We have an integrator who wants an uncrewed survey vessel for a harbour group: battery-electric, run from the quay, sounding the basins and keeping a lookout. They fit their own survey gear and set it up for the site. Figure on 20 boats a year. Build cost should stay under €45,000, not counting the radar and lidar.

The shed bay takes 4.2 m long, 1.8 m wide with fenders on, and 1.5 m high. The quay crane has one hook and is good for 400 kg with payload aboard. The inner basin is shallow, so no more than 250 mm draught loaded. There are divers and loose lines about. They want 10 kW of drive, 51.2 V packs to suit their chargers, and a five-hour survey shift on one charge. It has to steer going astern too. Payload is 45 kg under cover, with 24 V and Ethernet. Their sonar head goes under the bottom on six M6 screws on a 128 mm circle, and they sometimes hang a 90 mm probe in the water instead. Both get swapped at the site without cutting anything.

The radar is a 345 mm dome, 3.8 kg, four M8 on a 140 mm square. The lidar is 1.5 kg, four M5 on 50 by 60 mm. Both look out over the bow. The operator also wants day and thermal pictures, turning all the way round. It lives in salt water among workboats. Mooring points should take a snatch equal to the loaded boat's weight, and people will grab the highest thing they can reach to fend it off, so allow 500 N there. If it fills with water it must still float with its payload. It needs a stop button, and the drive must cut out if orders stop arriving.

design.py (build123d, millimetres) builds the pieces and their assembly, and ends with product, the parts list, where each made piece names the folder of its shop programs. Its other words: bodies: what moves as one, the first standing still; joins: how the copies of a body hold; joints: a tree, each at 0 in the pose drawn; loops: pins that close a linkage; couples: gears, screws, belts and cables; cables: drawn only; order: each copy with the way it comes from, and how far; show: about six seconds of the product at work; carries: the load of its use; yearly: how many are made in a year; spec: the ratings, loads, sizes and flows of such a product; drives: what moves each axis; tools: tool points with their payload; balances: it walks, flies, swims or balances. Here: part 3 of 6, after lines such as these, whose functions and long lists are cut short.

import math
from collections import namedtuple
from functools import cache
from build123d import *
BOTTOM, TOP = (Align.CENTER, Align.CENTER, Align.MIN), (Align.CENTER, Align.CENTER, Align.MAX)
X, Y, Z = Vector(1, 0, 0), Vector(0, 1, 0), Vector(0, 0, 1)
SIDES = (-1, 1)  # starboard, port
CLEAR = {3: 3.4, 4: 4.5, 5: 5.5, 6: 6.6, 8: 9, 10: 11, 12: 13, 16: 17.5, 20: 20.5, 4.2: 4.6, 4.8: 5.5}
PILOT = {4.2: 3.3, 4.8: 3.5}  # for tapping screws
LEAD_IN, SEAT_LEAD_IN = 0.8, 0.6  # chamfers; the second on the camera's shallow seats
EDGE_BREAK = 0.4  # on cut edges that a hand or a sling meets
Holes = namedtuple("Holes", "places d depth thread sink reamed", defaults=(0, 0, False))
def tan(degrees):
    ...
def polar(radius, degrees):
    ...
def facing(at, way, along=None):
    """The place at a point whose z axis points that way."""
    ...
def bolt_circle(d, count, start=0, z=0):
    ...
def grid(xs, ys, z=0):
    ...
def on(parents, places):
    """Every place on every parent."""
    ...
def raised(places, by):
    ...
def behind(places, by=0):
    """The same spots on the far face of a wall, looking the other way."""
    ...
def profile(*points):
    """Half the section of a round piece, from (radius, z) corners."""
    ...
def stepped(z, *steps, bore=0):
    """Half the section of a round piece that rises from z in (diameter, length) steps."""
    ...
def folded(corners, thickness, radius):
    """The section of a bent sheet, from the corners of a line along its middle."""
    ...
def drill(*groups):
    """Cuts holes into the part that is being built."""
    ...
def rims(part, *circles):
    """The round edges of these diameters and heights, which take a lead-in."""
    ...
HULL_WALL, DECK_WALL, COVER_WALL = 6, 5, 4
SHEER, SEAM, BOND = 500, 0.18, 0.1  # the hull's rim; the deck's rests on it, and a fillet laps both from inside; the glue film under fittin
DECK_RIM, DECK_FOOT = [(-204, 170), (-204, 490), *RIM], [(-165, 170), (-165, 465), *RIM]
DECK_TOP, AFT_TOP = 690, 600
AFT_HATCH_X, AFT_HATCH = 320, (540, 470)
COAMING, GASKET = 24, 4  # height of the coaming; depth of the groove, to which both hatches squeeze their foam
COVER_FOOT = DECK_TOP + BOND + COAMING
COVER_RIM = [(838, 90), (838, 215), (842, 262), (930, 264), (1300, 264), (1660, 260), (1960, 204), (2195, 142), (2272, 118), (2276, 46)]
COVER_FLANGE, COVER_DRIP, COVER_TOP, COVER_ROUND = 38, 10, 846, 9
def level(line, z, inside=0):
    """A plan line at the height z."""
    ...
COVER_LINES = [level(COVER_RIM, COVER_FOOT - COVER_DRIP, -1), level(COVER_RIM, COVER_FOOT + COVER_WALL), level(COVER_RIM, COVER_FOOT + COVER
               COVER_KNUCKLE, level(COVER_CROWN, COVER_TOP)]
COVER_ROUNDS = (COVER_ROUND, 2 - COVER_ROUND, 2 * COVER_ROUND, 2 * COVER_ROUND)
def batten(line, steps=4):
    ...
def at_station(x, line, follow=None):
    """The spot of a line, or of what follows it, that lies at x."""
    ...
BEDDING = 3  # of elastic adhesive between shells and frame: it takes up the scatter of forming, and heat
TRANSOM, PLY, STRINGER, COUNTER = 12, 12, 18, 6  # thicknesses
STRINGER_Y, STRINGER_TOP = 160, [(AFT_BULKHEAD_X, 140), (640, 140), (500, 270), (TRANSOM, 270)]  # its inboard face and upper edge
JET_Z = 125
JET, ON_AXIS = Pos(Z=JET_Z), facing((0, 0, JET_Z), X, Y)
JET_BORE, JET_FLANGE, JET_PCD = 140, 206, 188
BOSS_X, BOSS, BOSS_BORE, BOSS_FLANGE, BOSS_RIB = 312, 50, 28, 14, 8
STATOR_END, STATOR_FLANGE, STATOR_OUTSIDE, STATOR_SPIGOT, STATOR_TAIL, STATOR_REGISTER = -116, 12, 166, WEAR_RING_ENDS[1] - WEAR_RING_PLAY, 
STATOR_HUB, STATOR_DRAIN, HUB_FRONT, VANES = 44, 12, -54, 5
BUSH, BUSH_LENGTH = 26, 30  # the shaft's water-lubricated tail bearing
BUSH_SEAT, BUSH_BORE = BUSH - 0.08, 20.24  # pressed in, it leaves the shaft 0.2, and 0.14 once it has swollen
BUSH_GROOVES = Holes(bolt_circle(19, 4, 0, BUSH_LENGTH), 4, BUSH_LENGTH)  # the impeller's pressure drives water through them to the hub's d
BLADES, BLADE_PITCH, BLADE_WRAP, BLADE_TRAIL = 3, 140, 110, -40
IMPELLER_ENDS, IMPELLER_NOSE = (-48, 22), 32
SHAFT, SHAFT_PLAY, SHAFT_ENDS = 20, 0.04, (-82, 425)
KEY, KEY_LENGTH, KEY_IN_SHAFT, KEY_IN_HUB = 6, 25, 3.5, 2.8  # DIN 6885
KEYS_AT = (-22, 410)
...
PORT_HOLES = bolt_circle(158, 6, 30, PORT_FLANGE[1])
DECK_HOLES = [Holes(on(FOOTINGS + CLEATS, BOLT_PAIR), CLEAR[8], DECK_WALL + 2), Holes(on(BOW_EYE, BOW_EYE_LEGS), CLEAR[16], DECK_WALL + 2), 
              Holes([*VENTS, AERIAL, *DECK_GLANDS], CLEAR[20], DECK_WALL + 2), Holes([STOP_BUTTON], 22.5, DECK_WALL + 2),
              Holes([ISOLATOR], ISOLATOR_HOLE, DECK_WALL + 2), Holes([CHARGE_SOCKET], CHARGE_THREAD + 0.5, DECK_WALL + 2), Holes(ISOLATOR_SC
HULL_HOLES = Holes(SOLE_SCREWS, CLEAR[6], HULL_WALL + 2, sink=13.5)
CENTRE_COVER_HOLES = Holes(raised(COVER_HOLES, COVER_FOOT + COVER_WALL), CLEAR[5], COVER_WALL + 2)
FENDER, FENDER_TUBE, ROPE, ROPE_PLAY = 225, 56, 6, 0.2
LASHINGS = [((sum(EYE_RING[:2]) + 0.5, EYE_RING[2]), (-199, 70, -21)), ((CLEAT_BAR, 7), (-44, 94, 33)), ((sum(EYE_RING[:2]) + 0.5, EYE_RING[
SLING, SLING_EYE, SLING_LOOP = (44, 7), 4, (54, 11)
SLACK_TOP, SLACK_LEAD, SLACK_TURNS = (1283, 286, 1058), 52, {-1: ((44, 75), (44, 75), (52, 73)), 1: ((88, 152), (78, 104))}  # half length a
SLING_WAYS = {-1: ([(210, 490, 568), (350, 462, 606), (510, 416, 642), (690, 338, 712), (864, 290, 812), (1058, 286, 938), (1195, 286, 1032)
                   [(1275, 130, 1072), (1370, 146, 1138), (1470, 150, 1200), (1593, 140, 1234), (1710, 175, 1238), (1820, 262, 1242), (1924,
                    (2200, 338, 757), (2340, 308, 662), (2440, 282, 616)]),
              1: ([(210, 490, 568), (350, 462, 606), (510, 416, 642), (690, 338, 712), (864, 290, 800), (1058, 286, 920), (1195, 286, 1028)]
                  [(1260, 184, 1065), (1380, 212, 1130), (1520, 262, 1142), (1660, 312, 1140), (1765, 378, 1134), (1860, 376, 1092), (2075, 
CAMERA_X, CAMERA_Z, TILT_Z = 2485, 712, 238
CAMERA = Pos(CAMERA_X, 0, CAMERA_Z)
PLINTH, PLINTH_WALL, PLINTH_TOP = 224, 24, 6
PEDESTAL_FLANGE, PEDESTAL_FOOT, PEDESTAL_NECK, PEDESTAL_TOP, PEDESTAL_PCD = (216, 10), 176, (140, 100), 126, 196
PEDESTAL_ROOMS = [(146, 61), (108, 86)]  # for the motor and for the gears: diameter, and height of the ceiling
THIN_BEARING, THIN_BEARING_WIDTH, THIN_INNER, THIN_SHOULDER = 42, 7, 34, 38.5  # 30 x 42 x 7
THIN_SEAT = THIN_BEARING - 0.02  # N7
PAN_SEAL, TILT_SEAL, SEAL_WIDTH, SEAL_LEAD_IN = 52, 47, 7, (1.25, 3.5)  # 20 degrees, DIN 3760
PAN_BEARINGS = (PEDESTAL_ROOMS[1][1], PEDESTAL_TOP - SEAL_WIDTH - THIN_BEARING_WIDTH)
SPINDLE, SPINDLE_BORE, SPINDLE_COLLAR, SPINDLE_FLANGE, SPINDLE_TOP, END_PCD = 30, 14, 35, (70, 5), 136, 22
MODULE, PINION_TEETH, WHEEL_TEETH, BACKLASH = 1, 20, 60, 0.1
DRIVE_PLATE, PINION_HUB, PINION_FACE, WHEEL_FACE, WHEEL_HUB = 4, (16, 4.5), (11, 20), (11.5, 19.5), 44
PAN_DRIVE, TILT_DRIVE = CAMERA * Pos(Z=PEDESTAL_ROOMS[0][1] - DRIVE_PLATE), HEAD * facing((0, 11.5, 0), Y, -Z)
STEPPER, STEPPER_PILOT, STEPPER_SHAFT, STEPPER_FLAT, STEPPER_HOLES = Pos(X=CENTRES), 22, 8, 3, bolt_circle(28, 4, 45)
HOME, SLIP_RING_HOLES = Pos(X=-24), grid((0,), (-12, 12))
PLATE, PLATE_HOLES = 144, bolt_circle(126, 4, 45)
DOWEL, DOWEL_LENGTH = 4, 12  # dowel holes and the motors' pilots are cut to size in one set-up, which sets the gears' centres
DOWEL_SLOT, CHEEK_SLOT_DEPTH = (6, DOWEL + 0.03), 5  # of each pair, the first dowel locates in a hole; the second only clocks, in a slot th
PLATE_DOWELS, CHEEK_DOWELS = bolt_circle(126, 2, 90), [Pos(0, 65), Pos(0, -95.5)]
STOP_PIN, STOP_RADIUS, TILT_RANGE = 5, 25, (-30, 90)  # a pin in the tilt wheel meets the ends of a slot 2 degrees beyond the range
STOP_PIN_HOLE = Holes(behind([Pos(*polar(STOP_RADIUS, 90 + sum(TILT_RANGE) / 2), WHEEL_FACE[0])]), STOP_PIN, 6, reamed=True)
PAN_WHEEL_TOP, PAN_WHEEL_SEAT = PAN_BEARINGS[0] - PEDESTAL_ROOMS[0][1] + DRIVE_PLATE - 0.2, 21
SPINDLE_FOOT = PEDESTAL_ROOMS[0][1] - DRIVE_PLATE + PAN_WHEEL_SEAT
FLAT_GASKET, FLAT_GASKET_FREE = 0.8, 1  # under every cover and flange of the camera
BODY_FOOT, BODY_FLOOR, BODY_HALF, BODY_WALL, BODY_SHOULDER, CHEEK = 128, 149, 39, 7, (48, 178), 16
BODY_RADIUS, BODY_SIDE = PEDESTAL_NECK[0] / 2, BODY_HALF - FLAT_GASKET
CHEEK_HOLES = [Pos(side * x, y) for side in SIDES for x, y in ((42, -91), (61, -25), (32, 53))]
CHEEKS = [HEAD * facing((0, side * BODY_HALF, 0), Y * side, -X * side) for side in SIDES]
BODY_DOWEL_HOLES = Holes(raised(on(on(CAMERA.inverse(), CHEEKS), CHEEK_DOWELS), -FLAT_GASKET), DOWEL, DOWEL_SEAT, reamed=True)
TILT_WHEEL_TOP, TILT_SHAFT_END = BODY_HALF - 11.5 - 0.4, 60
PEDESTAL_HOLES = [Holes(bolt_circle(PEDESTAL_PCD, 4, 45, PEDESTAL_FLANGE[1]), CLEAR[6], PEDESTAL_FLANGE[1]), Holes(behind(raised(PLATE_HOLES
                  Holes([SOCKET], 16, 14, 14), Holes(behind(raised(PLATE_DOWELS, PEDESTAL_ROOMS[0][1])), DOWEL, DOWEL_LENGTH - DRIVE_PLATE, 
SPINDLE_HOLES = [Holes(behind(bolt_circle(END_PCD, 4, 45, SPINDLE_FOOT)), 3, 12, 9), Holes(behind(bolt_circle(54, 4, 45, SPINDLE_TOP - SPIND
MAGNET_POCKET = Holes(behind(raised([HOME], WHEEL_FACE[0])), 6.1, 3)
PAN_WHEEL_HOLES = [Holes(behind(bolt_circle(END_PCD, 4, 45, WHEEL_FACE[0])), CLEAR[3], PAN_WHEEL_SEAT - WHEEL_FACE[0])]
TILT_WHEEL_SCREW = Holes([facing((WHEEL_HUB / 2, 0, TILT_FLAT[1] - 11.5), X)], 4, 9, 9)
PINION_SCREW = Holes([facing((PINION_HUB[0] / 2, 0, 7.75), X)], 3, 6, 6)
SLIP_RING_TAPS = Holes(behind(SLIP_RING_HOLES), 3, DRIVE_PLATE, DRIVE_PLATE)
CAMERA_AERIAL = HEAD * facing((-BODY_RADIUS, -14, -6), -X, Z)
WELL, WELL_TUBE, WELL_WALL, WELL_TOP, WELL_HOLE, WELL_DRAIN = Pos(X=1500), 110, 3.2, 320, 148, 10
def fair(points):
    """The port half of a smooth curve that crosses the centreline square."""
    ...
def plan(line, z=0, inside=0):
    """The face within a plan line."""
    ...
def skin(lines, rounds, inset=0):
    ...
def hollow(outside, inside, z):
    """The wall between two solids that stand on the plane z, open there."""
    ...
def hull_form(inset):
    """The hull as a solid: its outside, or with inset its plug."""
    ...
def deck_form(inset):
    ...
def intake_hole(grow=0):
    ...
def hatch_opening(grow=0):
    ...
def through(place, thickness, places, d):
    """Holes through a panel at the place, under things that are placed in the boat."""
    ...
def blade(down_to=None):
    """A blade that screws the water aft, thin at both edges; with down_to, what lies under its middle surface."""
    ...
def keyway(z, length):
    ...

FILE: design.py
def impeller_hub(stock=0):
    aft, fore = IMPELLER_ENDS
    return profile((0, aft - stock), (STATOR_HUB / 2, aft - stock), (STATOR_HUB / 2, fore - 16), (IMPELLER_NOSE / 2, fore - 9), (IMPELLER_NOSE / 2, fore + 5 * stock), (0, fore + 5 * stock))


def impeller_casting(stock=0):
    with BuildPart() as casting:
        revolve(impeller_hub(stock), Axis.Z)
        with PolarLocations(0, BLADES):
            add(blade())
        Cylinder(JET_BORE / 2 + stock, 2 * JET_BORE, mode=Mode.INTERSECT)
    return casting.part


def make_impeller():
    aft, fore = IMPELLER_ENDS
    with BuildPart() as impeller:
        add(impeller_casting())
        Cylinder(SHAFT / 2, 2 * JET_BORE, mode=Mode.SUBTRACT)
        chamfer(rims(impeller, (SHAFT, fore)), LEAD_IN)
        add(keyway(aft, fore - aft), mode=Mode.SUBTRACT)
    return impeller.part


def keyways():
    with BuildSketch(Plane.YZ.offset(SHAFT / 2 - KEY_IN_SHAFT)) as slots:
        with Locations(*((0, z) for z in KEYS_AT)):
            SlotOverall(KEY_LENGTH + 0.2, KEY, rotation=90)
    return slots.sketch


def make_jet_shaft():
    with BuildPart() as shaft:
        revolve(stepped(SHAFT_ENDS[0], (SHAFT - SHAFT_PLAY, SHAFT_ENDS[1] - SHAFT_ENDS[0])), Axis.Z)
        chamfer(shaft.edges().filter_by(GeomType.CIRCLE), 0.4)
        for z in CLIPS_AT:
            revolve(stepped(z + (CLIP - CLIP_GROOVE_WIDTH) / 2, (SHAFT, CLIP_GROOVE_WIDTH), bore=CLIP_GROOVE), Axis.Z, mode=Mode.SUBTRACT)
        extrude(keyways(), KEY, dir=X, mode=Mode.SUBTRACT)
    return shaft.part


def make_bearing_housing():
    aft, spigot, body = BOSS_X - HOUSING_SPIGOT[1], HOUSING_SPIGOT[0] - 0.04, HOUSING_BODY - 0.04
    with BuildPart() as housing:
        revolve(stepped(aft, (spigot, HOUSING_SPIGOT[1]), HOUSING_FLANGE, (body, HOUSING_END - LANTERN_X)), Axis.Z)
        revolve(stepped(0, (SEAL_CHAMBER, SEAL_FACE), SEAL_SEAT, (HOUSING_THROAT, GAP_AT - SEAL_FACE - SEAL_SEAT[1]), (GAP, BEARINGS_AT - GAP_AT), (BEARING_SEAT, 2 * BEARING_WIDTH),
                        (BORE_CLIP_GROOVE, BORE_CLIP_GROOVE_WIDTH), (BEARING_SEAT, 10)), Axis.Z, mode=Mode.SUBTRACT)
        chamfer(rims(housing, (spigot, aft), (body, HOUSING_END), (BEARING_SEAT, HOUSING_END)), 0.5)
        chamfer(rims(housing, (SEAL_SEAT[0], SEAL_FACE)), 1)
        drill(HOUSING_CLEARANCE, WEEP_HOLE)
    return housing.part


def make_face_seal_seat():
    with BuildPart() as seat:
        revolve(stepped(SEAL_FACE, SEAL_SEAT, bore=SHAFT + 2), Axis.Z)
    return seat.part


def make_face_seal_head():
    """Backing ring, bellows in its spring, and carbon ring, at their working length."""
    d, long = SEAL_HEAD
    with BuildPart() as head:
        revolve(stepped(SEAL_AT, (d - 2, 3), (d - 4, long - 11), (d, 6), (d - 7, 2), bore=SHAFT - 2 * SHAFT_PLAY), Axis.Z)
    return head.part


def make_slinger():
    return sleeve(SHAFT - 0.6, *SLINGER, WEEP_X - SLINGER[1] / 2)


def make_motor_lantern():
    register, deep = MOTOR_SPIGOT[0], MOTOR_SPIGOT[1] + 1
    with BuildPart() as lantern:
        revolve(stepped(LANTERN_X, (LANTERN, MOTOR_X - MOTOR_FLANGE[1] - LANTERN_X), MOTOR_FLANGE), Axis.Z)
        revolve(stepped(LANTERN_X, (HOUSING_BODY, LANTERN_BASE), (LANTERN_BORE, MOTOR_X - deep - LANTERN_X - LANTERN_BASE), (register, deep)), Axis.Z, mode=Mode.SUBTRACT)
        chamfer(rims(lantern, (HOUSING_BODY, LANTERN_X), (register, MOTOR_X)), LEAD_IN)
        drill(*LANTERN_HOLES)
    return lantern.part


def make_motor_chock():
    with BuildPart() as chock:
        with Locations((0, BED - CHOCK[1] / 2)):
            Box(*CHOCK, align=BOTTOM)
        drill(Holes(raised(BED_HOLES[0].places, CHOCK[2]), CLEAR[8], CHOCK[2]))
    return chock.part


def make_motor_bed():
    with BuildPart() as bed:
        with BuildSketch(Plane.YZ):
            Polygon((0, 0), (0, -BED), (BED_WALL, -BED), (BED_WALL, -BED_WALL), (BED, -BED_WALL), (BED, 0), align=None)
        extrude(amount=BED_LENGTH / 2, both=True)
        drill(*BED_HOLES)
    return bed.part


def outlet_bore(past=0):
    """From (x, radius) corners, to be turned about x."""
    with BuildSketch() as half:
        Polygon((OUTLET_TIP - past, 0), (OUTLET_FACE + past, 0), (OUTLET_FACE + past, STATOR_TAIL / 2 + LEAD_IN + past), (OUTLET_FACE - LEAD_IN, STATOR_TAIL / 2), (STATOR_END, STATOR_TAIL / 2), (STATOR_END, JET_BORE / 2),
                (OUTLET_THROAT, OUTLET_BORE / 2), (OUTLET_TIP - past, OUTLET_BORE / 2), align=None)
    return half.sketch


def outlet_body():
    back, tip = OUTLET_FACE - OUTLET_FLANGE, OUTLET_BORE / 2 + OUTLET_WALL
    with BuildPart() as body:
        with BuildSketch() as half:
            Polygon((OUTLET_TIP, 0), (OUTLET_FACE, 0), (OUTLET_FACE, JET_FLANGE / 2), (back, JET_FLANGE / 2), (back, JET_BORE / 2 + OUTLET_WALL - 2), (OUTLET_THROAT, tip), (OUTLET_TIP, tip), align=None)
            fillet(half.vertices().group_by(Axis.X)[-2].sort_by(Axis.Y)[0], 5)
            chamfer(half.vertices().group_by(Axis.Y)[-1], EDGE_BREAK)
        revolve(axis=Axis.X)
        with Locations((STEER_X, 0, 0)):
            Cylinder(PAD / 2, 2 * PAD_Z)
        with Locations(facing((BUCKET_PIVOT[0], 0, BUCKET_PIVOT[1]), Y)):
            Cylinder(STALK / 2, 2 * STALK_Y)
        with Locations(OUTLET_ANODE):
            Cylinder(9, 25, align=TOP)
    return body.part


def make_outlet():
    with BuildPart() as outlet:
        add(outlet_body())
        revolve(outlet_bore(1), Axis.X, mode=Mode.SUBTRACT)
        drill(*OUTLET_HOLES)
    return outlet.part


def nozzle_bore(past=0):
    (mouth, front), (jet, back) = NOZZLE_MOUTH, NOZZLE_EXIT
    with BuildSketch() as half:
        Polygon((back - past, 0), (front, 0), (front, mouth), (back, jet), (back - past, jet), align=None)
    return half.sketch


def nozzle_casting():
    (_, front), (jet, back), (rim, shoulder) = NOZZLE_MOUTH, NOZZLE_EXIT, NOZZLE_RIM
    with BuildPart() as nozzle:
        with BuildSketch():
            Polygon((back, 0), (front, 0), (front, rim), (shoulder, rim), (back, jet + OUTLET_WALL), align=None)
        revolve(axis=Axis.X)
        with Locations(((front + shoulder) / 2, 0, 0)):
            Box(front - shoulder, NOZZLE_EAR, 2 * (PAD_Z + EAR_GAP + EAR))
        with BuildSketch(*(Plane.XY.offset(side * (PAD_Z + EAR_GAP + EAR / 2)) for side in SIDES)):
            Circle(NOZZLE_EAR / 2)
            Rectangle(-shoulder, NOZZLE_EAR, align=(Align.MAX, Align.CENTER))
        extrude(amount=EAR / 2, both=True)
        top = ARM_PIN.position.Z
        with BuildSketch(Plane.YZ.offset(ARM_X)):
            SlotCenterPoint((ARM_Y / 2, (top - ARM_BOSS[1] + 2) / 2), (ARM_Y - 1, top - ARM_BOSS[1] + 2), ARM[1])
        extrude(amount=ARM[0] / 2, both=True)
        with Locations(ARM_PIN):
            Cylinder(ARM_BOSS[0] / 2, ARM_BOSS[1], align=TOP)
        with Locations(NOZZLE_ANODE):
            Cylinder(9, 25, align=TOP)
        revolve(nozzle_bore(1), Axis.X, mode=Mode.SUBTRACT)
    return nozzle.part


def make_steering_nozzle():
    with BuildPart() as nozzle:
        add(nozzle_casting())
        drill(*NOZZLE_HOLES)
    return nozzle.part


def trough(radius, turn):
    """A spot of the port trough's section, where the water has turned so far."""
    across, aft = polar(radius, turn)
    return SPLITTER_X + polar(SCOOP, SCOOP_TURN[0])[1] - aft, polar(SCOOP, SCOOP_TURN[0])[0] - across


def scoop_section(z, roof=False):
    """Across both troughs and their splitter; the roof also covers what they enclose."""
    (first, last), back = SCOOP_TURN, SCOOP + SCOOP_WALL
    valley = math.degrees(math.acos(polar(SCOOP, first)[0] / back))
    with BuildSketch(Plane.XY.offset(z)) as section:
        with BuildLine():
            ThreePointArc(trough(back, valley), trough(back, 90), trough(back, last))
            Line(trough(back, valley), (SPLITTER_X, 0))
            if roof:
                Polyline(trough(back, last), (SPLITTER_X, trough(back, last)[1]), (SPLITTER_X, 0))
            else:
                Line(trough(back, last), trough(SCOOP, last))
                ThreePointArc(trough(SCOOP, last), trough(SCOOP, 90), (SPLITTER_X, 0))
        make_face()
        mirror(about=Plane.XZ)
    return section.sketch


def bucket_casting():
    inside, (under, over) = STALK_Y + EAR_GAP, SCOOP_ROOF
    with BuildPart() as bucket:
        extrude(scoop_section(SCOOP_FOOT), under - SCOOP_FOOT, dir=Z)
        extrude(scoop_section(under, roof=True), over - under, dir=Z)
        for side in SIDES:
            with BuildSketch(Plane.XZ.offset(-side * (inside + EAR / 2))):
                Polygon(polar(CHEEK_BOSS / 2, -97), *BUCKET_ARM, polar(CHEEK_BOSS / 2, 82), align=None)
                Circle(CHEEK_BOSS / 2)
                if side < 0:  # the lever, with its web
                    SlotCenterPoint(Vector(LEVER_SPOT) / 2, LEVER_SPOT, LEVER_WIDTH)
                    Polygon((0, 0), Vector(LEVER_SPOT) + Vector(polar(LEVER_WIDTH / 2, 113)), BUCKET_ARM[-1], align=None)
            extrude(amount=EAR / 2, both=True)
        with BuildSketch(Plane.XZ.offset(inside)):  # the pin's pad runs down to the parting
            with Locations((LEVER_SPOT[0], LEVER_SPOT[1] / 2 + 1)):
                SlotCenterToCenter(LEVER_SPOT[1] - 2, ARM_BOSS[0], rotation=90)
            with Locations((LEVER_SPOT[0], 0)):
                Rectangle(2 * ARM_BOSS[0], 4 * ARM_BOSS[0], align=(Align.CENTER, Align.MAX), mode=Mode.SUBTRACT)
        extrude(amount=-LEVER_FACE - inside)
    return bucket.part


def make_reversing_bucket():
    with BuildPart() as bucket:
        add(bucket_casting())
        drill(*BUCKET_HOLES)
    return bucket.part


def link_eyes(length):
    return Holes(grid((0, length), (0,), LINK), LINK_EYE, LINK)


def link(length):
    with BuildPart() as bar:
        with BuildSketch():
            SlotCenterPoint((length / 2, 0), (0, 0), LINK_WIDTH)
        extrude(amount=LINK)
        drill(link_eyes(length))
    return bar.part


def make_steering_link():
    return link(STEERING_LINK)


def make_reverse_link():
    return link(REVERSE_LINK)


def make_control_rod():
    r, (less, long) = (ROD - ROD_PLAY) / 2, ROD_LEAD_IN
    with BuildPart() as rod:
        revolve(stepped(-ROD_TAIL, (2 * r, ROD_TAIL + ROD_LENGTH), ROD_RELIEF, (10, ROD_THREAD - ROD_RELIEF[1])), Axis.Z)
        chamfer(rod.edges().filter_by(GeomType.CIRCLE).group_by(Axis.Z)[-1], 1)
        revolve(profile((r - less, ROD_LENGTH), (r, ROD_LENGTH - long), (r, ROD_LENGTH)), Axis.Z, mode=Mode.SUBTRACT)
        with Locations((ROD_FLAT, 0, -ROD_TAIL)):
            Box(ROD, ROD, ROD_FLAT_LENGTH, align=(Align.MIN, Align.CENTER, Align.MIN), mode=Mode.SUBTRACT)
        drill(ROD_PIN)
    return rod.part


def make_rod_gland():
    with BuildPart() as gland:
        revolve(stepped(-GLAND_THREAD, (GLAND, GLAND_THREAD - GLAND_RELIEF[1]), GLAND_RELIEF, GLAND_HEAD, bore=GUIDE), Axis.Z)
        revolve(stepped(ROD_SEAL_AT, (ROD_SEAL[0], ROD_CLIP_AT - ROD_SEAL_AT), ROD_CLIP_GROOVE, (ROD_SEAL[0], 5)), Axis.Z, mode=Mode.SUBTRACT)
        chamfer(rims(gland, (GLAND, -GLAND_THREAD), (ROD_SEAL[0], GLAND_HEAD[1])), 1)
        with Locations(*grid((0,), (side * (GLAND_FLATS[0] + 5) / 2 for side in SIDES), GLAND_HEAD[1])):
            Box(GLAND_HEAD[0], 5, GLAND_FLATS[1], align=TOP, mode=Mode.SUBTRACT)
    return gland.part


def make_fork():
    with BuildPart() as fork:
        Box(*FORK, align=BOTTOM)
        with Locations((0, 0, FORK_BASE)):
            Box(FORK_SLOT, FORK[1], FORK[2], align=BOTTOM, mode=Mode.SUBTRACT)
        chamfer(fork.edges().filter_by(Axis.Y).group_by(Axis.Z)[-1].sort_by(Axis.X)[1:3], LEAD_IN)
        drill(*FORK_HOLES)
    return fork.part


def make_actuator_beam():
    with BuildPart() as beam:
        extrude(folded(BEAM_LINE, BEAM, BEAM_BEND), BEAM_HEIGHT / 2, both=True)
        drill(*BEAM_HOLES)
    return beam.part


def make_tail_bush():
    with BuildPart() as bush:
        revolve(stepped(0, (BUSH, BUSH_LENGTH), bore=BUSH_BORE), Axis.Z)
        chamfer(rims(bush, (BUSH, 0), (BUSH, BUSH_LENGTH), (BUSH_BORE, BUSH_LENGTH)), 0.5)
        drill(BUSH_GROOVES)
    return bush.part


def make_anode():
    with BuildPart() as anode:
        Cone(22, 18, 12, align=BOTTOM)
        drill(Holes([Pos(Z=12)], 12, 4), Holes([Pos(Z=12)], CLEAR[6], 12))
    return anode.part


def make_coupling():
    d, hub, spider = COUPLING
    with BuildPart() as coupling:
        revolve(stepped(0, (d, hub), (d - 3, spider), (d, hub), bore=SHAFT), Axis.Z)
        add(keyway(0, 2 * hub + spider), mode=Mode.SUBTRACT)
        drill(COUPLING_HOLES)
    return coupling.part


def make_drive_motor():
    """In the boat's directions, from the jet's axis at the transom."""
    d, length = MOTOR
    with BuildPart() as motor:
        with Locations(facing((MOTOR_X, 0, 0), X)):
            Cylinder(d / 2, length, align=BOTTOM)
        chamfer(motor.edges().filter_by(GeomType.CIRCLE), 6)
        with Locations(facing((MOTOR_X, 0, 0), -X)):
            Cylinder(MOTOR_SPIGOT[0] / 2 - 0.02, MOTOR_SPIGOT[1], align=BOTTOM)
        with Locations((MOTOR_MIDDLE, 0, BED_TOP + CHOCK[2] - JET_Z)):
            Box(length - 40, 2 * STRINGER_Y - 40, MOTOR_LUG, align=BOTTOM)
        with Locations((PHASES_X, PHASES_Y[1], PHASES_Z - JET_Z - 8)):
            Box(50, 120, 50, align=TOP)
        for at, way, stud, long in [*(((PHASES_X, y, PHASES_Z), Z, 8, 10) for y in PHASES_Y), (MOTOR_INLET, X, 10, 30), (MOTOR_OUTLET, Z, 10, 30), (MOTOR_SENSOR, Z, 14, 20)]:
            with Locations(JET.inverse() * facing(at, way)):
                Cylinder(stud / 2, long, align=TOP)
        drill(Holes(on(JET.inverse(), MOTOR_WASHERS), 12, MOTOR_LUG), Holes(MOTOR_TAPS, 8, 20, 16), Holes([facing((MOTOR_X - MOTOR_SPIGOT[1], 0, 0), -X)], SHAFT + 0.1, 60 + MOTOR_SPIGOT[1]))
    return motor.part


def make_drive_motor_rotor():
    with BuildPart() as rotor:
        revolve(stepped(MOTOR_X - MOTOR_SHAFT, (SHAFT - 0.02, MOTOR_SHAFT + 59.9)), Axis.Z)
        with BuildSketch(Plane.YZ.offset(SHAFT / 2 - KEY_IN_SHAFT)):
            with Locations((0, MOTOR_X - MOTOR_SHAFT + 17)):
                SlotOverall(KEY_LENGTH, KEY - 0.02, rotation=90)
        extrude(amount=KEY)
    return rotor.part

def make_actuator():
    """Its rear pin is the origin, the rod points along z and the motor lies at -x."""
    with BuildPart() as actuator:
        with BuildSketch(Plane.XY.offset(14)):
            SlotCenterPoint((-19, 0), (0, 0), 46)
        extrude(amount=30)
        fillet(actuator.edges().group_by(Axis.Z)[0] + actuator.edges().group_by(Axis.Z)[-1], 2.5)
        Box(20, 20, 15, align=BOTTOM)
        Cylinder(10, 20, rotation=(90, 0, 0))
        Cylinder(3.05, 20, rotation=(90, 0, 0), mode=Mode.SUBTRACT)
        revolve(stepped(44, (33, 130), (36, 14), bore=20.1), Axis.Z)
        with Locations((-38, 0, 44)):
            Cylinder(20, 78, align=BOTTOM)
        with Locations((-34, 0, 3)):
            Cylinder(5, 12, align=BOTTOM)
    return actuator.part


def make_actuator_rod():
    """Its pin is the origin."""
    with BuildPart() as rod:
        revolve(stepped(45 - ACTUATOR_SHUT, (20, ACTUATOR_SHUT - 35)), Axis.Z)
        chamfer(rod.edges().group_by(Axis.Z)[-1], 2)
        Cylinder(3.05, 20, rotation=(90, 0, 0), mode=Mode.SUBTRACT)
    return rod.part


# ---------------------------------------------------------------- pieces: sensor arch
def cuts(name):
    """Where a bar begins and ends along its middle, and the mitre there."""
    bar, out = BARS[name], []
    for other, side in BUTTS[name]:
        face = BARS[other]
        normal = Vector(polar(1, face.angle + 90))
        out.append(((Vector(face.x - bar.x, face.z - bar.z).dot(normal) + side * face.deep / 2) / Vector(polar(1, bar.angle)).dot(normal), 90 - (face.angle - bar.angle) % 180))
    return out


def mitred(deep, wide, ends, *holes):
    """A length of box tube along x."""
    (start, first), (end, last) = ends
    with BuildPart() as tube:
        with BuildSketch():
            Polygon(*((at + tan(mitre) * y, y) for at, mitre, y in ((start, first, -deep / 2), (end, last, -deep / 2), (end, last, deep / 2), (start, first, deep / 2))), align=None)
        extrude(amount=wide / 2, both=True)
        Box(4 * max(-start, end), deep - 2 * TUBE_WALL, wide - 2 * TUBE_WALL, mode=Mode.SUBTRACT)
        drill(*holes)
    return tube.part


def truss_bar(name, *holes):
    return mitred(BARS[name].deep, TUBE, cuts(name), *holes)


def make_rear_leg():
    return truss_bar("rear leg", LEG_HOLE)


def make_starboard_front_leg():
    return truss_bar("front leg", LEG_HOLE)


def make_port_front_leg():
    return truss_bar("front leg", LEG_HOLE, LEG_CABLE_HOLES)


def make_bottom_rail():
    return truss_bar("bottom rail")


def make_middle_rail():
    return truss_bar("middle rail")


def make_top_rail():
    return truss_bar("top rail")


def make_diagonal():
    return truss_bar("diagonal")


def make_post():
    return truss_bar("post")


def make_brace():
    return truss_bar("brace")


def make_strut():
    return truss_bar("strut")


def make_leg_sleeve():
    with BuildPart() as tube:
        revolve(stepped(0, (LEG_SLEEVE, TUBE), bore=CLEAR[10]), Axis.Z)
    return tube.part


def make_cross_tube():
    return mitred(TUBE, TUBE, ((-ARCH_INSIDE, 0), (ARCH_INSIDE, 0)))


def make_knee():
    return mitred(KNEE, KNEE, ((0, 45), (KNEE_LENGTH, -45)))


def arch_plate(ends, *holes):
    with BuildPart() as plate:
        with BuildSketch():
            with Locations((sum(ends) / 2, 0)):
                RectangleRounded(ends[1] - ends[0], 2 * ARCH_Y + TUBE - 8, 8)
        extrude(amount=ARCH_PLATE)
        chamfer(plate.edges().filter_by(Plane.XY), EDGE_BREAK)
        drill(*(through(Pos(), ARCH_PLATE, places, d) for places, d in holes))
    return plate.part


def make_radar_plate():
    return arch_plate(RADAR_PLATE, (RADAR_SCREWS, CLEAR[8]), ([RADAR * RADAR_LEAD], 26))


def make_head_plate():
    return arch_plate(HEAD_PLATE, (LIDAR_SCREWS, CLEAR[5]), ([LIDAR], 22), ([GNSS], CLEAR[20]))


def make_arch_foot():
    with BuildPart() as foot:
        with BuildSketch(Plane.YZ):
            Polygon((0, 0), (FOOT, 0), (FOOT, FOOT_WALL), (FOOT_WALL, FOOT_WALL), (FOOT_WALL, FOOT), (0, FOOT), align=None)
        extrude(amount=FOOT_LENGTH / 2, both=True)
        drill(*FOOT_HOLES)
    return foot.part


def make_radar():
    with BuildPart() as radome:
        with BuildSketch(Plane.XZ):
            with BuildLine():
                Polyline((0, 134), (0, 0), (158, 0), (172, 14), (172, 30), (170, 32), (170, 40))
                Spline((170, 40), (128, 94), (0, 134), tangents=((-0.25, 1), (-1, 0)))
            make_face()
        revolve(axis=Axis.Z)
        with Locations(RADAR_LEAD):
            Cylinder(9, 14, align=TOP)
        drill(Holes(RADAR_HOLES, 8, 20, 18))
    return radome.part


def make_lidar():
    with BuildPart() as lidar:
        with BuildSketch(Plane.XZ):
            Polygon((-108, 18), (68, 18), (66, 116), (-98, 116), align=None)
        extrude(amount=62, both=True)
        fillet(lidar.edges(), 16)
        with Locations((68, 0, 70)):
            Box(8, 84, 50, mode=Mode.SUBTRACT)  # its window
        with BuildSketch():
            RectangleRounded(70, 84, 10)
        extrude(amount=18)
        Cylinder(8, 14, align=TOP)
        drill(Holes(LIDAR_HOLES, 5, 14, 12))
    return lidar.part


def make_gnss_antenna():
    with BuildPart() as antenna:
        revolve(stepped(-18, (20, 18), (34, 22), (56, 44)), Axis.Z)
        fillet(antenna.edges().group_by(Axis.Z)[-1], 20)
    return antenna.part


# ---------------------------------------------------------------- pieces: hull, deck, hatches and fittings
def make_hull():
    with BuildPart() as hull:
        add(hollow(hull_form(0), hull_form(HULL_WALL), SHEER))
        split(bisect_by=Plane.YZ)
        extrude(intake_hole(), 2 * HULL_WALL, both=True, mode=Mode.SUBTRACT)
        drill(HULL_HOLES, Holes(behind([WELL]), WELL_HOLE, HULL_WALL + 2))
    return hull.part


def make_deck():
    with BuildPart() as deck:
        add(hollow(deck_form(0), deck_form(DECK_WALL), SHEER + SEAM))
        extrude(Pos(Z=DECK_TOP) * hatch_opening(), 2 * DECK_WALL, both=True, mode=Mode.SUBTRACT)
        drill(*DECK_HOLES)
    return deck.part


def make_centre_cover():
    with BuildPart() as cover:
        add(hollow(skin(COVER_LINES, COVER_ROUNDS), skin(COVER_LINES, COVER_ROUNDS, COVER_WALL), COVER_FOOT - COVER_DRIP))
        drill(CENTRE_COVER_HOLES)
    return cover.part


def hatch_frame(outline, edges, height, holes, groove=0):
    """Between two edges that lie in from an outline."""
    outside, inside = edges
    with BuildPart() as ring:
        extrude(outline(outside) - outline(inside), height, dir=Z)
        if groove:
            extrude(Pos(Z=height) * (outline(outside + GROOVE_RIM) - outline(inside - GROOVE_RIM)), groove, dir=-Z, mode=Mode.SUBTRACT)
        drill(holes._replace(places=raised(holes.places, height - groove)))
    return ring.part


def coaming(outline, edges, height, screws):
    return hatch_frame(outline, edges, height, Holes(screws, INSERT[0], INSERT[1] + 2), GASKET)


def hatch_gasket(outline, edges, screws):
    margin = GROOVE_RIM + GASKET_PLAY
    return hatch_frame(outline, (edges[0] + margin, edges[1] - margin), GASKET_FREE, Holes(screws, CLEAR[5], GASKET_FREE))


def cover_outline(inside):
    return plan(COVER_RIM, 0, inside)


def aft_hatch_outline(inside=0):
    with BuildSketch() as outline:
        with Locations((AFT_HATCH_X, 0)):
            RectangleRounded(AFT_HATCH[0] - 2 * inside, AFT_HATCH[1] - 2 * inside, 40 - inside)
    return outline.sketch


def make_coaming():
    return coaming(cover_outline, COAMING_EDGES, COAMING, COVER_HOLES)


def make_cover_gasket():
    return hatch_gasket(cover_outline, COAMING_EDGES, COVER_HOLES)


def make_aft_coaming():
    return coaming(aft_hatch_outline, AFT_COAMING_EDGES, AFT_COAMING, AFT_HATCH_HOLES)


def make_aft_gasket():
    return hatch_gasket(aft_hatch_outline, AFT_COAMING_EDGES, AFT_HATCH_HOLES)


def make_aft_hatch():
    with BuildPart() as hatch:
        extrude(aft_hatch_outline(), AFT_HATCH_PLATE)
        drill(Holes(raised(AFT_HATCH_HOLES, AFT_HATCH_PLATE), CLEAR[5], AFT_HATCH_PLATE))
    return hatch.part


@cache
def make_port_rub_rail():
    lip = RAIL_GROOVE[0][0]
    section = [(-4, RAIL_BOTTOM), (lip, RAIL_BOTTOM), *RAIL_GROOVE, (lip, RAIL_TOP), (-4, RAIL_TOP), (-RAIL_OUT, SHEER)]
    wires = [Wire([fair([p for p, _ in batten(level(DECK_RIM, z, inside))])]) for inside, z in section]
    sides = [*Shell.make_loft(wires[:-1], ruled=True).faces(), *Shell.make_loft([wires[-2], wires[-1], wires[0]]).faces()]
    ends = Wire.combine([e for face in sides for e in face.edges() if e.length < 50])
    with BuildPart() as rail:
        add(Solid(Shell(sides + [Face(end) for end in ends])))
        split(bisect_by=Plane.YZ.offset(RAIL_END), keep=Keep.BOTTOM)
    return rail.part


def make_starboard_rub_rail():
    with BuildPart() as rail:
        add(mirror(make_port_rub_rail(), Plane.XZ, mode=Mode.PRIVATE))
    return rail.part


def make_nose_cap():
    half = at_station(RAIL_END, level(DECK_RIM, 0, -RAIL_OUT))[0].Y
    groove = [(9, RAIL_BOTTOM - 1), (9, SHEER - 6.2), (-0.15, SHEER - 0.3), (-0.15, SHEER + 0.2), (9, SHEER + 5.9), (9, RAIL_TOP + 1)]
    with BuildPart() as cap:
        with BuildSketch(Plane.XY.offset(RAIL_BOTTOM)) as outline:
            Polygon((RAIL_END, -half), (NOSE_TIP, -NOSE_ROUND - 8), (NOSE_TIP, NOSE_ROUND + 8), (RAIL_END, half), align=None)
            fillet(outline.vertices().group_by(Axis.X)[-1], NOSE_ROUND)
        extrude(amount=RAIL_TOP - RAIL_BOTTOM)
        fillet(cap.edges().filter_by(Plane.XY).filter_by(lambda edge: edge.center().X > RAIL_END + 1), 9)
        loft([plan(DECK_RIM, z, inside) for inside, z in groove], ruled=True, mode=Mode.SUBTRACT)
    return cap.part


def make_stem_guard():
    low, high = STEM_GUARD_EDGE
    with BuildPart() as guard:
        with BuildSketch(Plane.XZ):
            Polygon(low, (NOSE_TIP, low[1]), (NOSE_TIP, high[1]), high, align=None)
        extrude(amount=200, both=True)
        add(hull_form(-BOND - STEM_GUARD), mode=Mode.INTERSECT)
        add(hull_form(-BOND), mode=Mode.SUBTRACT)
    return guard.part


def make_backing_plate():
    with BuildPart() as plate:
        with BuildSketch():
            RectangleRounded(*BACKING[:2], 10)
        extrude(amount=-BACKING[2])
        drill(BACKING_HOLES)
    return plate.part


def chainplate(plate):
    with BuildPart() as strap:
        extrude(folded(plate.line, CHAINPLATE, CHAIN_BEND), CHAIN_WIDTH / 2, both=True)
        drill(plate.eye, plate.bolts)
    return strap.part


def make_aft_chainplate():
    return chainplate(CHAINPLATES[0])


def make_fore_chainplate():
    return chainplate(CHAINPLATES[2])


def make_eye_collar():
    with BuildPart() as collar:
        revolve(stepped(-DECK_WALL - BEDDING, (COLLAR_SHANK, DECK_WALL + BEDDING + COLLAR_LIFT), COLLAR, bore=CLEAR[12]), Axis.Z)
    return collar.part


def make_collar_bed():
    """Sealant between chainplate, deck and collar."""
    film = 1.5 * BOND
    with BuildPart() as bed:
        revolve(stepped(-DECK_WALL - BEDDING, (COLLAR[0], BEDDING - film), (EYE_HOLE, DECK_WALL + 2 * film), (COLLAR[0], COLLAR_LIFT - film), bore=COLLAR_SHANK), Axis.Z)
    return bed.part


def make_cleat_angle():
    size, wall = CLEAT_ANGLE, CLEAT_ANGLE_WALL
    with BuildPart() as angle:
        with BuildSketch(Plane.YZ):
            Polygon((0, 0), (size, 0), (size, wall), (wall, wall), (wall, size), (0, size), align=None)
        extrude(amount=CLEAT_ANGLE_LENGTH / 2, both=True)
        drill(*CLEAT_ANGLE_HOLES)
    return angle.part


def make_breasthook():
    with BuildPart() as hook:
        with BuildSketch() as outline:
            Polygon(*((x, -y) for x, y in BREASTHOOK), *BREASTHOOK[::-1], align=None)
            fillet(outline.vertices(), 25)
        extrude(amount=STRINGER)
        drill(Holes(raised(BOW_EYE_LEGS, STRINGER), CLEAR[16], STRINGER))
    return hook.part


def make_bow_plate():
    with BuildPart() as plate:
        with BuildSketch():
            with Locations((BOW_PLATE_X, 0)):
                RectangleRounded(*BOW_PLATE[:2], 20)
        extrude(amount=-BOW_PLATE[2])
        drill(Holes(BOW_EYE_LEGS, CLEAR[16], BOW_PLATE[2]))
    return plate.part


def make_stern_guard():
    with BuildPart() as guard:
        with BuildLine():
            for k, (_, _, radius) in enumerate(GUARD_RUN):
                Line(*GUARD_WAY[2 * k:2 * k + 2])
                RadiusArc(*GUARD_WAY[2 * k + 1:2 * k + 3], -radius)
            Line(*GUARD_WAY[-2:])
        with BuildSketch(Plane.XZ):
            Circle(GUARD / 2)
            Circle(GUARD / 2 - GUARD_WALL, mode=Mode.SUBTRACT)
        sweep()
        drill(GUARD_CROSS_HOLE._replace(depth=2 * GUARD))
    return guard.part


def make_jet_guard():
    with BuildPart() as guard:
        with BuildLine():
            leg = Line((0, JET_GUARD_Y), (-JET_GUARD_LEG, JET_GUARD_Y))
            bow = JernArc(leg @ 1, leg % 1, JET_GUARD_Y, 180)
            Line(bow @ 1, (0, -JET_GUARD_Y))
        with BuildSketch(Plane.YZ):
            with Locations((JET_GUARD_Y, 0)):
                Circle(GUARD / 2)
                Circle(GUARD / 2 - GUARD_WALL, mode=Mode.SUBTRACT)
        sweep()
    return guard.part


def make_guard_flange():
    with BuildPart() as flange:
        with BuildSketch():
            SlotOverall(*GUARD_FLANGE[:2])
        extrude(amount=GUARD_FLANGE[2])
        drill(Holes(raised(BOLT_PAIR + [Pos()], GUARD_FLANGE[2]), CLEAR[8], GUARD_FLANGE[2]))
    return flange.part


def make_stern_bar():
    return sleeve(STERN_BAR - 2 * GUARD_WALL, STERN_BAR, STERN_BAR_LENGTH, -STERN_BAR_LENGTH / 2)


def make_bar_plug():
    """Its three ribs grip the tube's bore."""
    bore = STERN_BAR - 2 * GUARD_WALL
    with BuildPart() as plug:
        revolve(stepped(-12, *[(bore - 2, 2), (bore + 0.6, 1)] * 3, (bore - 2, 3), (STERN_BAR, 3)), Axis.Z)
        fillet(plug.edges().sort_by(Axis.Z)[-1], 2)
    return plug.part


def make_cleat():
    with BuildPart() as cleat:
        with BuildSketch(Plane.XY.offset(CLEAT_BAR)):
            with BuildLine():
                Polyline((-155, 0), (-155, 4), (-45, 7), (45, 7), (155, 4), (155, 0), close=True)
            make_face()
        revolve(axis=Axis((0, 0, CLEAT_BAR), X))
        with Locations(*BOLT_PAIR):
            Cone(13, 9, CLEAT_BAR + 8, align=BOTTOM)
        drill(Holes(raised(BOLT_PAIR, CLEAT_BAR + 8), 14, 8), Holes(raised(BOLT_PAIR, CLEAT_BAR), CLEAR[8], CLEAT_BAR))
    return cleat.part


def make_lifting_eye():
    """M12. Its ring swivels on the bolt and lines up with the sling; both are one piece here"""
    height, radius, wire = EYE_RING
    with BuildPart() as eye:
        revolve(profile((0, -EYE_THREAD), (5, -EYE_THREAD), (6, 1 - EYE_THREAD), (6, 0), (15, 0), (15, 4.5), (3.5, 10), (0, 10)), Axis.Z)
        with Locations(facing((0, 0, height + 0.5), Y, Z)):
            Torus(radius, wire)
    return eye.part


def make_bow_eye():
    half = BOW_EYE_LEGS[1].position.X
    with BuildPart() as eye:
        with BuildLine(Plane.XZ):
            FilletPolyline((-half, -BOW_EYE_THREAD), (-half, 20), (0, 150), (half, 20), (half, -BOW_EYE_THREAD), radius=20)
        with BuildSketch(Plane.XY.offset(-BOW_EYE_THREAD)):
            with Locations(BOW_EYE_LEGS[0]):
                Circle(BOW_EYE_BAR / 2)
        sweep()
        with BuildSketch():
            SlotOverall(*BOW_EYE_PLATE[:2])
        extrude(amount=BOW_EYE_PLATE[2])
    return eye.part


def make_inspection_port():
    with BuildPart() as ring:
        revolve(stepped(-COUNTER, (PORT_HOLE - 0.5, COUNTER), PORT_FLANGE, (146, 8), bore=PORT_THREAD), Axis.Z)
        drill(Holes(PORT_HOLES, CLEAR[4.2], PORT_FLANGE[1]))
    return ring.part


def make_inspection_lid():
    with BuildPart() as lid:
        revolve(stepped(-4, (PORT_THREAD, 16), (142, 3)), Axis.Z)
        with BuildSketch(Plane.XY.offset(15)):
            Circle(PORT_THREAD / 2 - 16)
            Rectangle(PORT_THREAD, 10, mode=Mode.SUBTRACT)  # its grip
        extrude(amount=-15, mode=Mode.SUBTRACT)
    return lid.part


def make_vent():
    with BuildPart() as vent:
        revolve(stepped(-17, (20, 17), (36, 4), (24, 6), (46, 12)), Axis.Z)
        fillet(vent.edges().group_by(Axis.Z)[-1], 9)
        drill(Holes([facing((0, 0, -17), -Z)], 14, 28), Holes([facing((0, 12, 7), Y), facing((12, 0, 7), X)], 5, 24))
    return vent.part


def make_aerial():
    with BuildPart() as aerial:
        revolve(profile((0, -17), (10, -17), (10, 0), (14, 0), (14, 16), (6, 30), (3, 50), (2, 170), (0, 170)), Axis.Z)
    return aerial.part


def make_stop_button():
    with BuildPart() as body:
        revolve(stepped(-47, (20, 33), (22, 14), (29.5, 11)), Axis.Z)
        drill(Holes([Pos(Z=11)], 18.2, 6))
    return body.part


def make_stop_button_head():
    with BuildPart() as head:
        revolve(stepped(10, (18, 8), (30, 14)), Axis.Z)
        fillet(head.edges().group_by(Axis.Z)[-1], 7)
    return head.part


def make_stop_button_nut():
    return nut_body(22, 28, 6)


def make_fender():
    with BuildPart() as fender:
        Torus((FENDER - FENDER_TUBE) / 2, FENDER_TUBE / 2)
    return fender.part


def lanyard(lashing):
    """From the bar of its anchor to the top of its ring, with a hitch round each."""
    (height, bar), (up, off, slant) = lashing
    ends, hitches = [Vector(0, height), Vector(up, off) + Vector(polar((FENDER - FENDER_TUBE) / 2, slant))], [r + ROPE_PLAY + ROPE / 2 for r in (bar, FENDER_TUBE / 2)]
    way = (ends[1] - ends[0]).normalized()
    with BuildPart() as rope:
        for at, hitch in zip(ends, hitches):
            with Locations(facing((0, at.X, at.Y), X, (0, -way.Y, way.X))):
                Torus(hitch, ROPE / 2)
        with Locations(facing(Plane.YZ.from_local_coords(ends[0] + way * hitches[0]), (0, way.X, way.Y))):
            Cylinder(ROPE / 2 - 0.3, (ends[1] - ends[0]).length - sum(hitches), align=BOTTOM)
    return rope.part


def make_aft_lanyard():
    return lanyard(LASHINGS[0])


def make_mid_lanyard():
    return lanyard(LASHINGS[1])


def make_fore_lanyard():
    return lanyard(LASHINGS[2])


def sling_way(side, tips):
    """From the aft lifting eye up into the arch, through its hanging turns, and past the arch's head to the forward eye."""
    (aft, fore), (x, y, z) = SLING_WAYS[side], SLACK_TOP
    turns = [(x + a * sin, y - SLACK_LEAD * k / 8, z - b * (1 - cos)) for k in range(8 * len(SLACK_TURNS[side]) - 1) for (a, b), (cos, sin) in [(SLACK_TURNS[side][k // 8], polar(1, 45 * k))]]
    return Edge.make_spline([tips[0], *(Vector(a, side * b, c) for a, b, c in aft + turns + fore), tips[1]])


def sling(side):
    """A flat strap, choked on both eyes, with the crane's loop sewn to its middle."""
    (height, radius, wire), (x, y, z), steps = EYE_RING, SLACK_TOP, 240
    choke, loop = wire + ROPE_PLAY + SLING_EYE, Vector(x, side * (y - SLACK_LEAD * (len(SLACK_TURNS[side]) - 1)), z + SLING_LOOP[0] + 6)
    ends = [LIFTING_EYES[k + (side > 0)] * Pos(way * radius, 0, height + 0.5) for k, way in ((0, 1), (2, -1))]
    way = sling_way(side, [(end * Pos(X=way * choke)).position for end, way in zip(ends, (1, -1))])
    corners = [[] for _ in range(4)]
    for k in range(steps + 1):
        full, at, along = math.sin(math.pi / 14 * min(k, steps - k, 7)), way @ (k / steps), way % (k / steps)
        flat = Vector(0, -0.8, side * 0.6 * min(max(abs(at.X - x) / 150 - 0.6, 0), 1))
        across_strap = Plane(at, flat - along * along.dot(flat), along)
        for rim, (i, j) in zip(corners, ((1, 1), (-1, 1), (-1, -1), (1, -1))):
            rim.append(across_strap.from_local_coords((i * (3 + (SLING[0] / 2 - 3) * full), j * (2 + (SLING[1] / 2 - 2) * full))))
    edges = [Edge.make_spline(rim, parameters=list(range(steps + 1))) for rim in corners]
    faces = [Face.make_surface_from_curves(edges[k - 1], edges[k]) for k in range(4)] + [Face(Wire.make_polygon([rim[k] for rim in corners])) for k in (0, -1)]
    with BuildPart() as strap:
        add(Solid(Shell(faces)))
        with Locations(*ends):
            Torus(choke, SLING_EYE, rotation=(0, 0, 90))
        with Locations(facing(loop, Y)):
            Torus(*SLING_LOOP)
    return strap.part


def make_starboard_sling():
    return sling(-1)


def make_port_sling():
    return sling(1)


# ---------------------------------------------------------------- pieces: pan-tilt camera
def make_plinth():
    with BuildPart() as plinth:
        with Locations((0, 0, -FLAT_GASKET)):
            Cylinder(PLINTH / 2, 100, align=TOP)
        with Locations((0, 0, -FLAT_GASKET - PLINTH_TOP)):
            Cylinder(PLINTH / 2 - PLINTH_WALL, 100, align=TOP, mode=Mode.SUBTRACT)
        add(CAMERA.inverse() * Pos(Z=BOND) * deck_form(0), mode=Mode.SUBTRACT)
        drill(Holes(bolt_circle(PEDESTAL_PCD, 4, 45, -FLAT_GASKET), 7, 14))
    return plinth.part


def pedestal_bore():
    (motor, shelf), (gears, ceiling) = PEDESTAL_ROOMS
    return [(motor, shelf), (gears, ceiling - shelf), (THIN_SEAT, THIN_BEARING_WIDTH), (THIN_SHOULDER, PAN_BEARINGS[1] - ceiling - THIN_BEARING_WIDTH),
            (THIN_SEAT, THIN_BEARING_WIDTH), (PAN_SEAL, SEAL_WIDTH)]


def make_pedestal():
    (flange, thick), (neck, waist) = PEDESTAL_FLANGE, PEDESTAL_NECK
    with BuildPart() as pedestal:
        revolve(profile((0, 0), (flange / 2, 0), (flange / 2, thick), (PEDESTAL_FOOT / 2, thick), (neck / 2, waist), (neck / 2, PEDESTAL_TOP), (0, PEDESTAL_TOP)), Axis.Z)
        revolve(stepped(0, *pedestal_bore()), Axis.Z, mode=Mode.SUBTRACT)
        chamfer(rims(pedestal, (THIN_SEAT, PAN_BEARINGS[0]), (THIN_SEAT, PEDESTAL_TOP - SEAL_WIDTH), (PAN_SEAL, PEDESTAL_TOP), (PEDESTAL_ROOMS[0][0], 0)), SEAT_LEAD_IN)
        chamfer(rims(pedestal, (flange, 0), (flange, thick), (neck, PEDESTAL_TOP)), EDGE_BREAK)
        drill(*PEDESTAL_HOLES)
    return pedestal.part


def spindle_steps():
    collar = PAN_BEARINGS[1] + THIN_BEARING_WIDTH
    return [(SPINDLE - 0.02, collar - SPINDLE_FOOT), (SPINDLE_COLLAR, SPINDLE_TOP - SPINDLE_FLANGE[1] - collar), SPINDLE_FLANGE]


def make_spindle():
    with BuildPart() as spindle:
        revolve(stepped(SPINDLE_FOOT, *spindle_steps(), bore=SPINDLE_BORE), Axis.Z)
        chamfer(rims(spindle, (SPINDLE - 0.02, SPINDLE_FOOT)), 0.4)
        r, z = SPINDLE_COLLAR / 2, PEDESTAL_TOP - SEAL_WIDTH
        revolve(profile((r - SEAL_LEAD_IN[0], z), (r, z), (r, z + SEAL_LEAD_IN[1])), Axis.Z, mode=Mode.SUBTRACT)
        drill(*SPINDLE_HOLES)
    return spindle.part


def teeth(count, z):
    """A spur gear's outline at 20 degrees, with a tooth on x."""
    pitch = MODULE * count / 2
    base, root, tip = polar(pitch, 20)[0], pitch - 1.25 * MODULE, pitch + MODULE
    involute = lambda r: math.degrees(math.tan(a := math.acos(base / r)) - a)
    half = 90 / count - math.degrees(BACKLASH / 4 / pitch) + involute(pitch)
    flank = [(r, half - involute(r)) for r in (max(base, root), pitch, tip)]
    up, down = ([polar(r, side * a) for r, a in flank] for side in SIDES)
    with BuildSketch() as tooth:
        with BuildLine():
            ThreePointArc(*up)
            RadiusArc(up[-1], down[-1], -tip)
            ThreePointArc(*down)
            Polyline(down[0], polar(root - 1, flank[0][1]), polar(root - 1, -flank[0][1]), up[0])
        make_face()
    with BuildSketch(Plane.XY.offset(z)) as gear:
        Circle(root)
        with PolarLocations(0, count):
            add(tooth.sketch)
    return gear.sketch


def make_pinion():
    with BuildPart() as pinion:
        extrude(teeth(PINION_TEETH, PINION_FACE[0]), PINION_FACE[1] - PINION_FACE[0], dir=Z)
        revolve(stepped(PINION_HUB[1], (PINION_HUB[0], PINION_FACE[0] - PINION_HUB[1])), Axis.Z)
        drill(Holes([Pos(Z=PINION_FACE[1])], STEPPER_SHAFT, PINION_FACE[1]), PINION_SCREW)
    return pinion.part


def wheel(top, bore, *holes):
    """A gap between its teeth faces the pinion; the step on its hub backs a bearing's inner ring."""
    with BuildPart() as gear:
        extrude(Rot(Z=180 / WHEEL_TEETH) * teeth(WHEEL_TEETH, WHEEL_FACE[0]), WHEEL_FACE[1] - WHEEL_FACE[0], dir=Z)
        revolve(stepped(WHEEL_FACE[1], (WHEEL_HUB, top - WHEEL_FACE[1] - 0.8), (THIN_INNER, 0.8)), Axis.Z)
        revolve(stepped(0, *bore), Axis.Z, mode=Mode.SUBTRACT)
        drill(MAGNET_POCKET, *holes)
    return gear.part


def make_pan_wheel():
    return wheel(PAN_WHEEL_TOP, [(SPINDLE_BORE, PAN_WHEEL_SEAT), (SPINDLE, PAN_WHEEL_TOP)], *PAN_WHEEL_HOLES)


def make_tilt_wheel():
    return wheel(TILT_WHEEL_TOP, [(SPINDLE, TILT_WHEEL_TOP)], TILT_WHEEL_SCREW, STOP_PIN_HOLE)


def drive_holes():
    """For the motor and the home sensor."""
    return [Holes(raised([STEPPER], DRIVE_PLATE), STEPPER_PILOT, DRIVE_PLATE, reamed=True),
            *(Holes(raised(places, DRIVE_PLATE), d, DRIVE_PLATE) for places, d in ((on(STEPPER, STEPPER_HOLES), CLEAR[3]), ([HOME], 6.2)))]


def plate_dowel_hole():
    return Holes(raised(PLATE_DOWELS[:1], DRIVE_PLATE), DOWEL, DRIVE_PLATE, reamed=True)


def dowel_slot(dowels):
    """For the second of two dowels that stand on y."""
    with BuildSketch() as slot:
        with Locations(dowels[1]):
            SlotOverall(*DOWEL_SLOT, rotation=90)
    return slot.sketch


def motor_plate_blank():
    with BuildPart() as blank:
        Cylinder(PLATE / 2, DRIVE_PLATE, align=BOTTOM)
        drill(drive_holes()[2], Holes(raised(PLATE_HOLES, DRIVE_PLATE), CLEAR[4], DRIVE_PLATE), Holes([Pos(Z=DRIVE_PLATE)], SPINDLE_BORE + 0.5, DRIVE_PLATE))
    return blank.part


def make_motor_plate():
    with BuildPart() as plate:
        add(motor_plate_blank())
        drill(*drive_holes()[:2], plate_dowel_hole(), SLIP_RING_TAPS)
        extrude(dowel_slot(PLATE_DOWELS), DRIVE_PLATE, dir=Z, mode=Mode.SUBTRACT)
    return plate.part


def cheek_outline(inside=0):
    """About the tilt axis."""
    (foot, shoulder), low = BODY_SHOULDER, SPINDLE_TOP - TILT_Z
    with BuildSketch() as outline:
        with BuildLine():
            Polyline((-BODY_RADIUS, 0), (-BODY_RADIUS, shoulder - TILT_Z), (-foot, low), (foot, low), (BODY_RADIUS, shoulder - TILT_Z), (BODY_RADIUS, 0))
            CenterArc((0, 0), BODY_RADIUS, 0, 180)
        make_face()
        if inside:
            offset(amount=-inside)
    return outline.sketch


def body_room():
    """About the tilt axis, clear of the screws' bosses."""
    with BuildSketch() as room:
        add(cheek_outline(BODY_WALL))
        with Locations((0, BODY_FLOOR - TILT_Z)):
            Rectangle(4 * BODY_RADIUS, 20, align=(Align.CENTER, Align.MAX), mode=Mode.SUBTRACT)
        with Locations(*CHEEK_HOLES, CHEEK_DOWELS[0]):
            Circle(6, mode=Mode.SUBTRACT)
    return room.sketch

def make_pan_body():
    side_view, home, seat, skirt = Plane.XZ.shift_origin((0, 0, TILT_Z)), CAMERA.inverse(), SPINDLE_TOP + FLAT_GASKET, SPINDLE_TOP - 0.4
    with BuildPart() as partition:
        extrude(home * TILT_DRIVE * Rot(Z=90) * cheek_outline(1), DRIVE_PLATE, dir=Y)
        drill(*(holes._replace(places=on(home * TILT_DRIVE, holes.places)) for holes in [*drive_holes(), Holes([Pos(Z=DRIVE_PLATE)], THIN_INNER + 4, DRIVE_PLATE)]))
        with BuildSketch(Plane(home * TILT_DRIVE)):
            half = (TILT_RANGE[1] - TILT_RANGE[0]) / 2 + 1.5
            SlotArc(Edge.make_circle(STOP_RADIUS, start_angle=90 - half, end_angle=90 + half), STOP_PIN + 0.6)
        extrude(amount=DRIVE_PLATE, mode=Mode.SUBTRACT)
    with BuildPart() as body:
        extrude(side_view * cheek_outline(), BODY_SIDE, both=True)
        with Locations((0, 0, BODY_FOOT)):
            Cylinder(BODY_RADIUS, skirt - BODY_FOOT, align=BOTTOM)
        with BuildSketch(Plane.XY.offset(skirt)):
            Circle(BODY_RADIUS)
            Rectangle(2 * BODY_RADIUS, 2 * BODY_SIDE, mode=Mode.INTERSECT)
        extrude(amount=BODY_SHOULDER[1] - skirt)
        extrude(side_view * body_room(), BODY_HALF, both=True, mode=Mode.SUBTRACT)
        add(partition.part)
        revolve(stepped(BODY_FOOT, (SPINDLE_FLANGE[0] + 0.4, seat - BODY_FOOT), (SPINDLE_BORE, BODY_FLOOR - seat)), Axis.Z, mode=Mode.SUBTRACT)
        drill(Holes(raised(SPINDLE_HOLES[1].places, -SPINDLE_FLANGE[1] - FLAT_GASKET), PILOT[4.2], 11), Holes(raised(on(on(home, CHEEKS), CHEEK_HOLES), -FLAT_GASKET), PILOT[4.2], 14),
              Holes([home * CAMERA_AERIAL], 8.2, BODY_WALL + 1), BODY_DOWEL_HOLES)
    return body.part


def flat_gasket(outline, opening, screws, d):
    with BuildPart() as gasket:
        extrude(outline, FLAT_GASKET_FREE, dir=Z)
        extrude(opening, FLAT_GASKET_FREE, dir=Z, mode=Mode.SUBTRACT)
        drill(through(Pos(), FLAT_GASKET_FREE, screws, d))
    return gasket.part


def ring_gasket(outside, inside, holes):
    return flat_gasket(Circle(outside / 2), Circle(inside / 2), holes.places, holes.d)


def make_pedestal_gasket():
    return ring_gasket(PEDESTAL_FLANGE[0], PEDESTAL_FOOT, PEDESTAL_HOLES[0])


def make_spindle_gasket():
    return ring_gasket(SPINDLE_FLANGE[0], THIN_BEARING, SPINDLE_HOLES[1])


def make_hub_gasket():
    return ring_gasket(SPINDLE, SPINDLE_BORE, Holes(bolt_circle(END_PCD, 4, 45), CLEAR[3], 0))


def make_cheek_gasket():
    return flat_gasket(cheek_outline(), body_room(), CHEEK_HOLES + CHEEK_DOWELS, CLEAR[4.2])
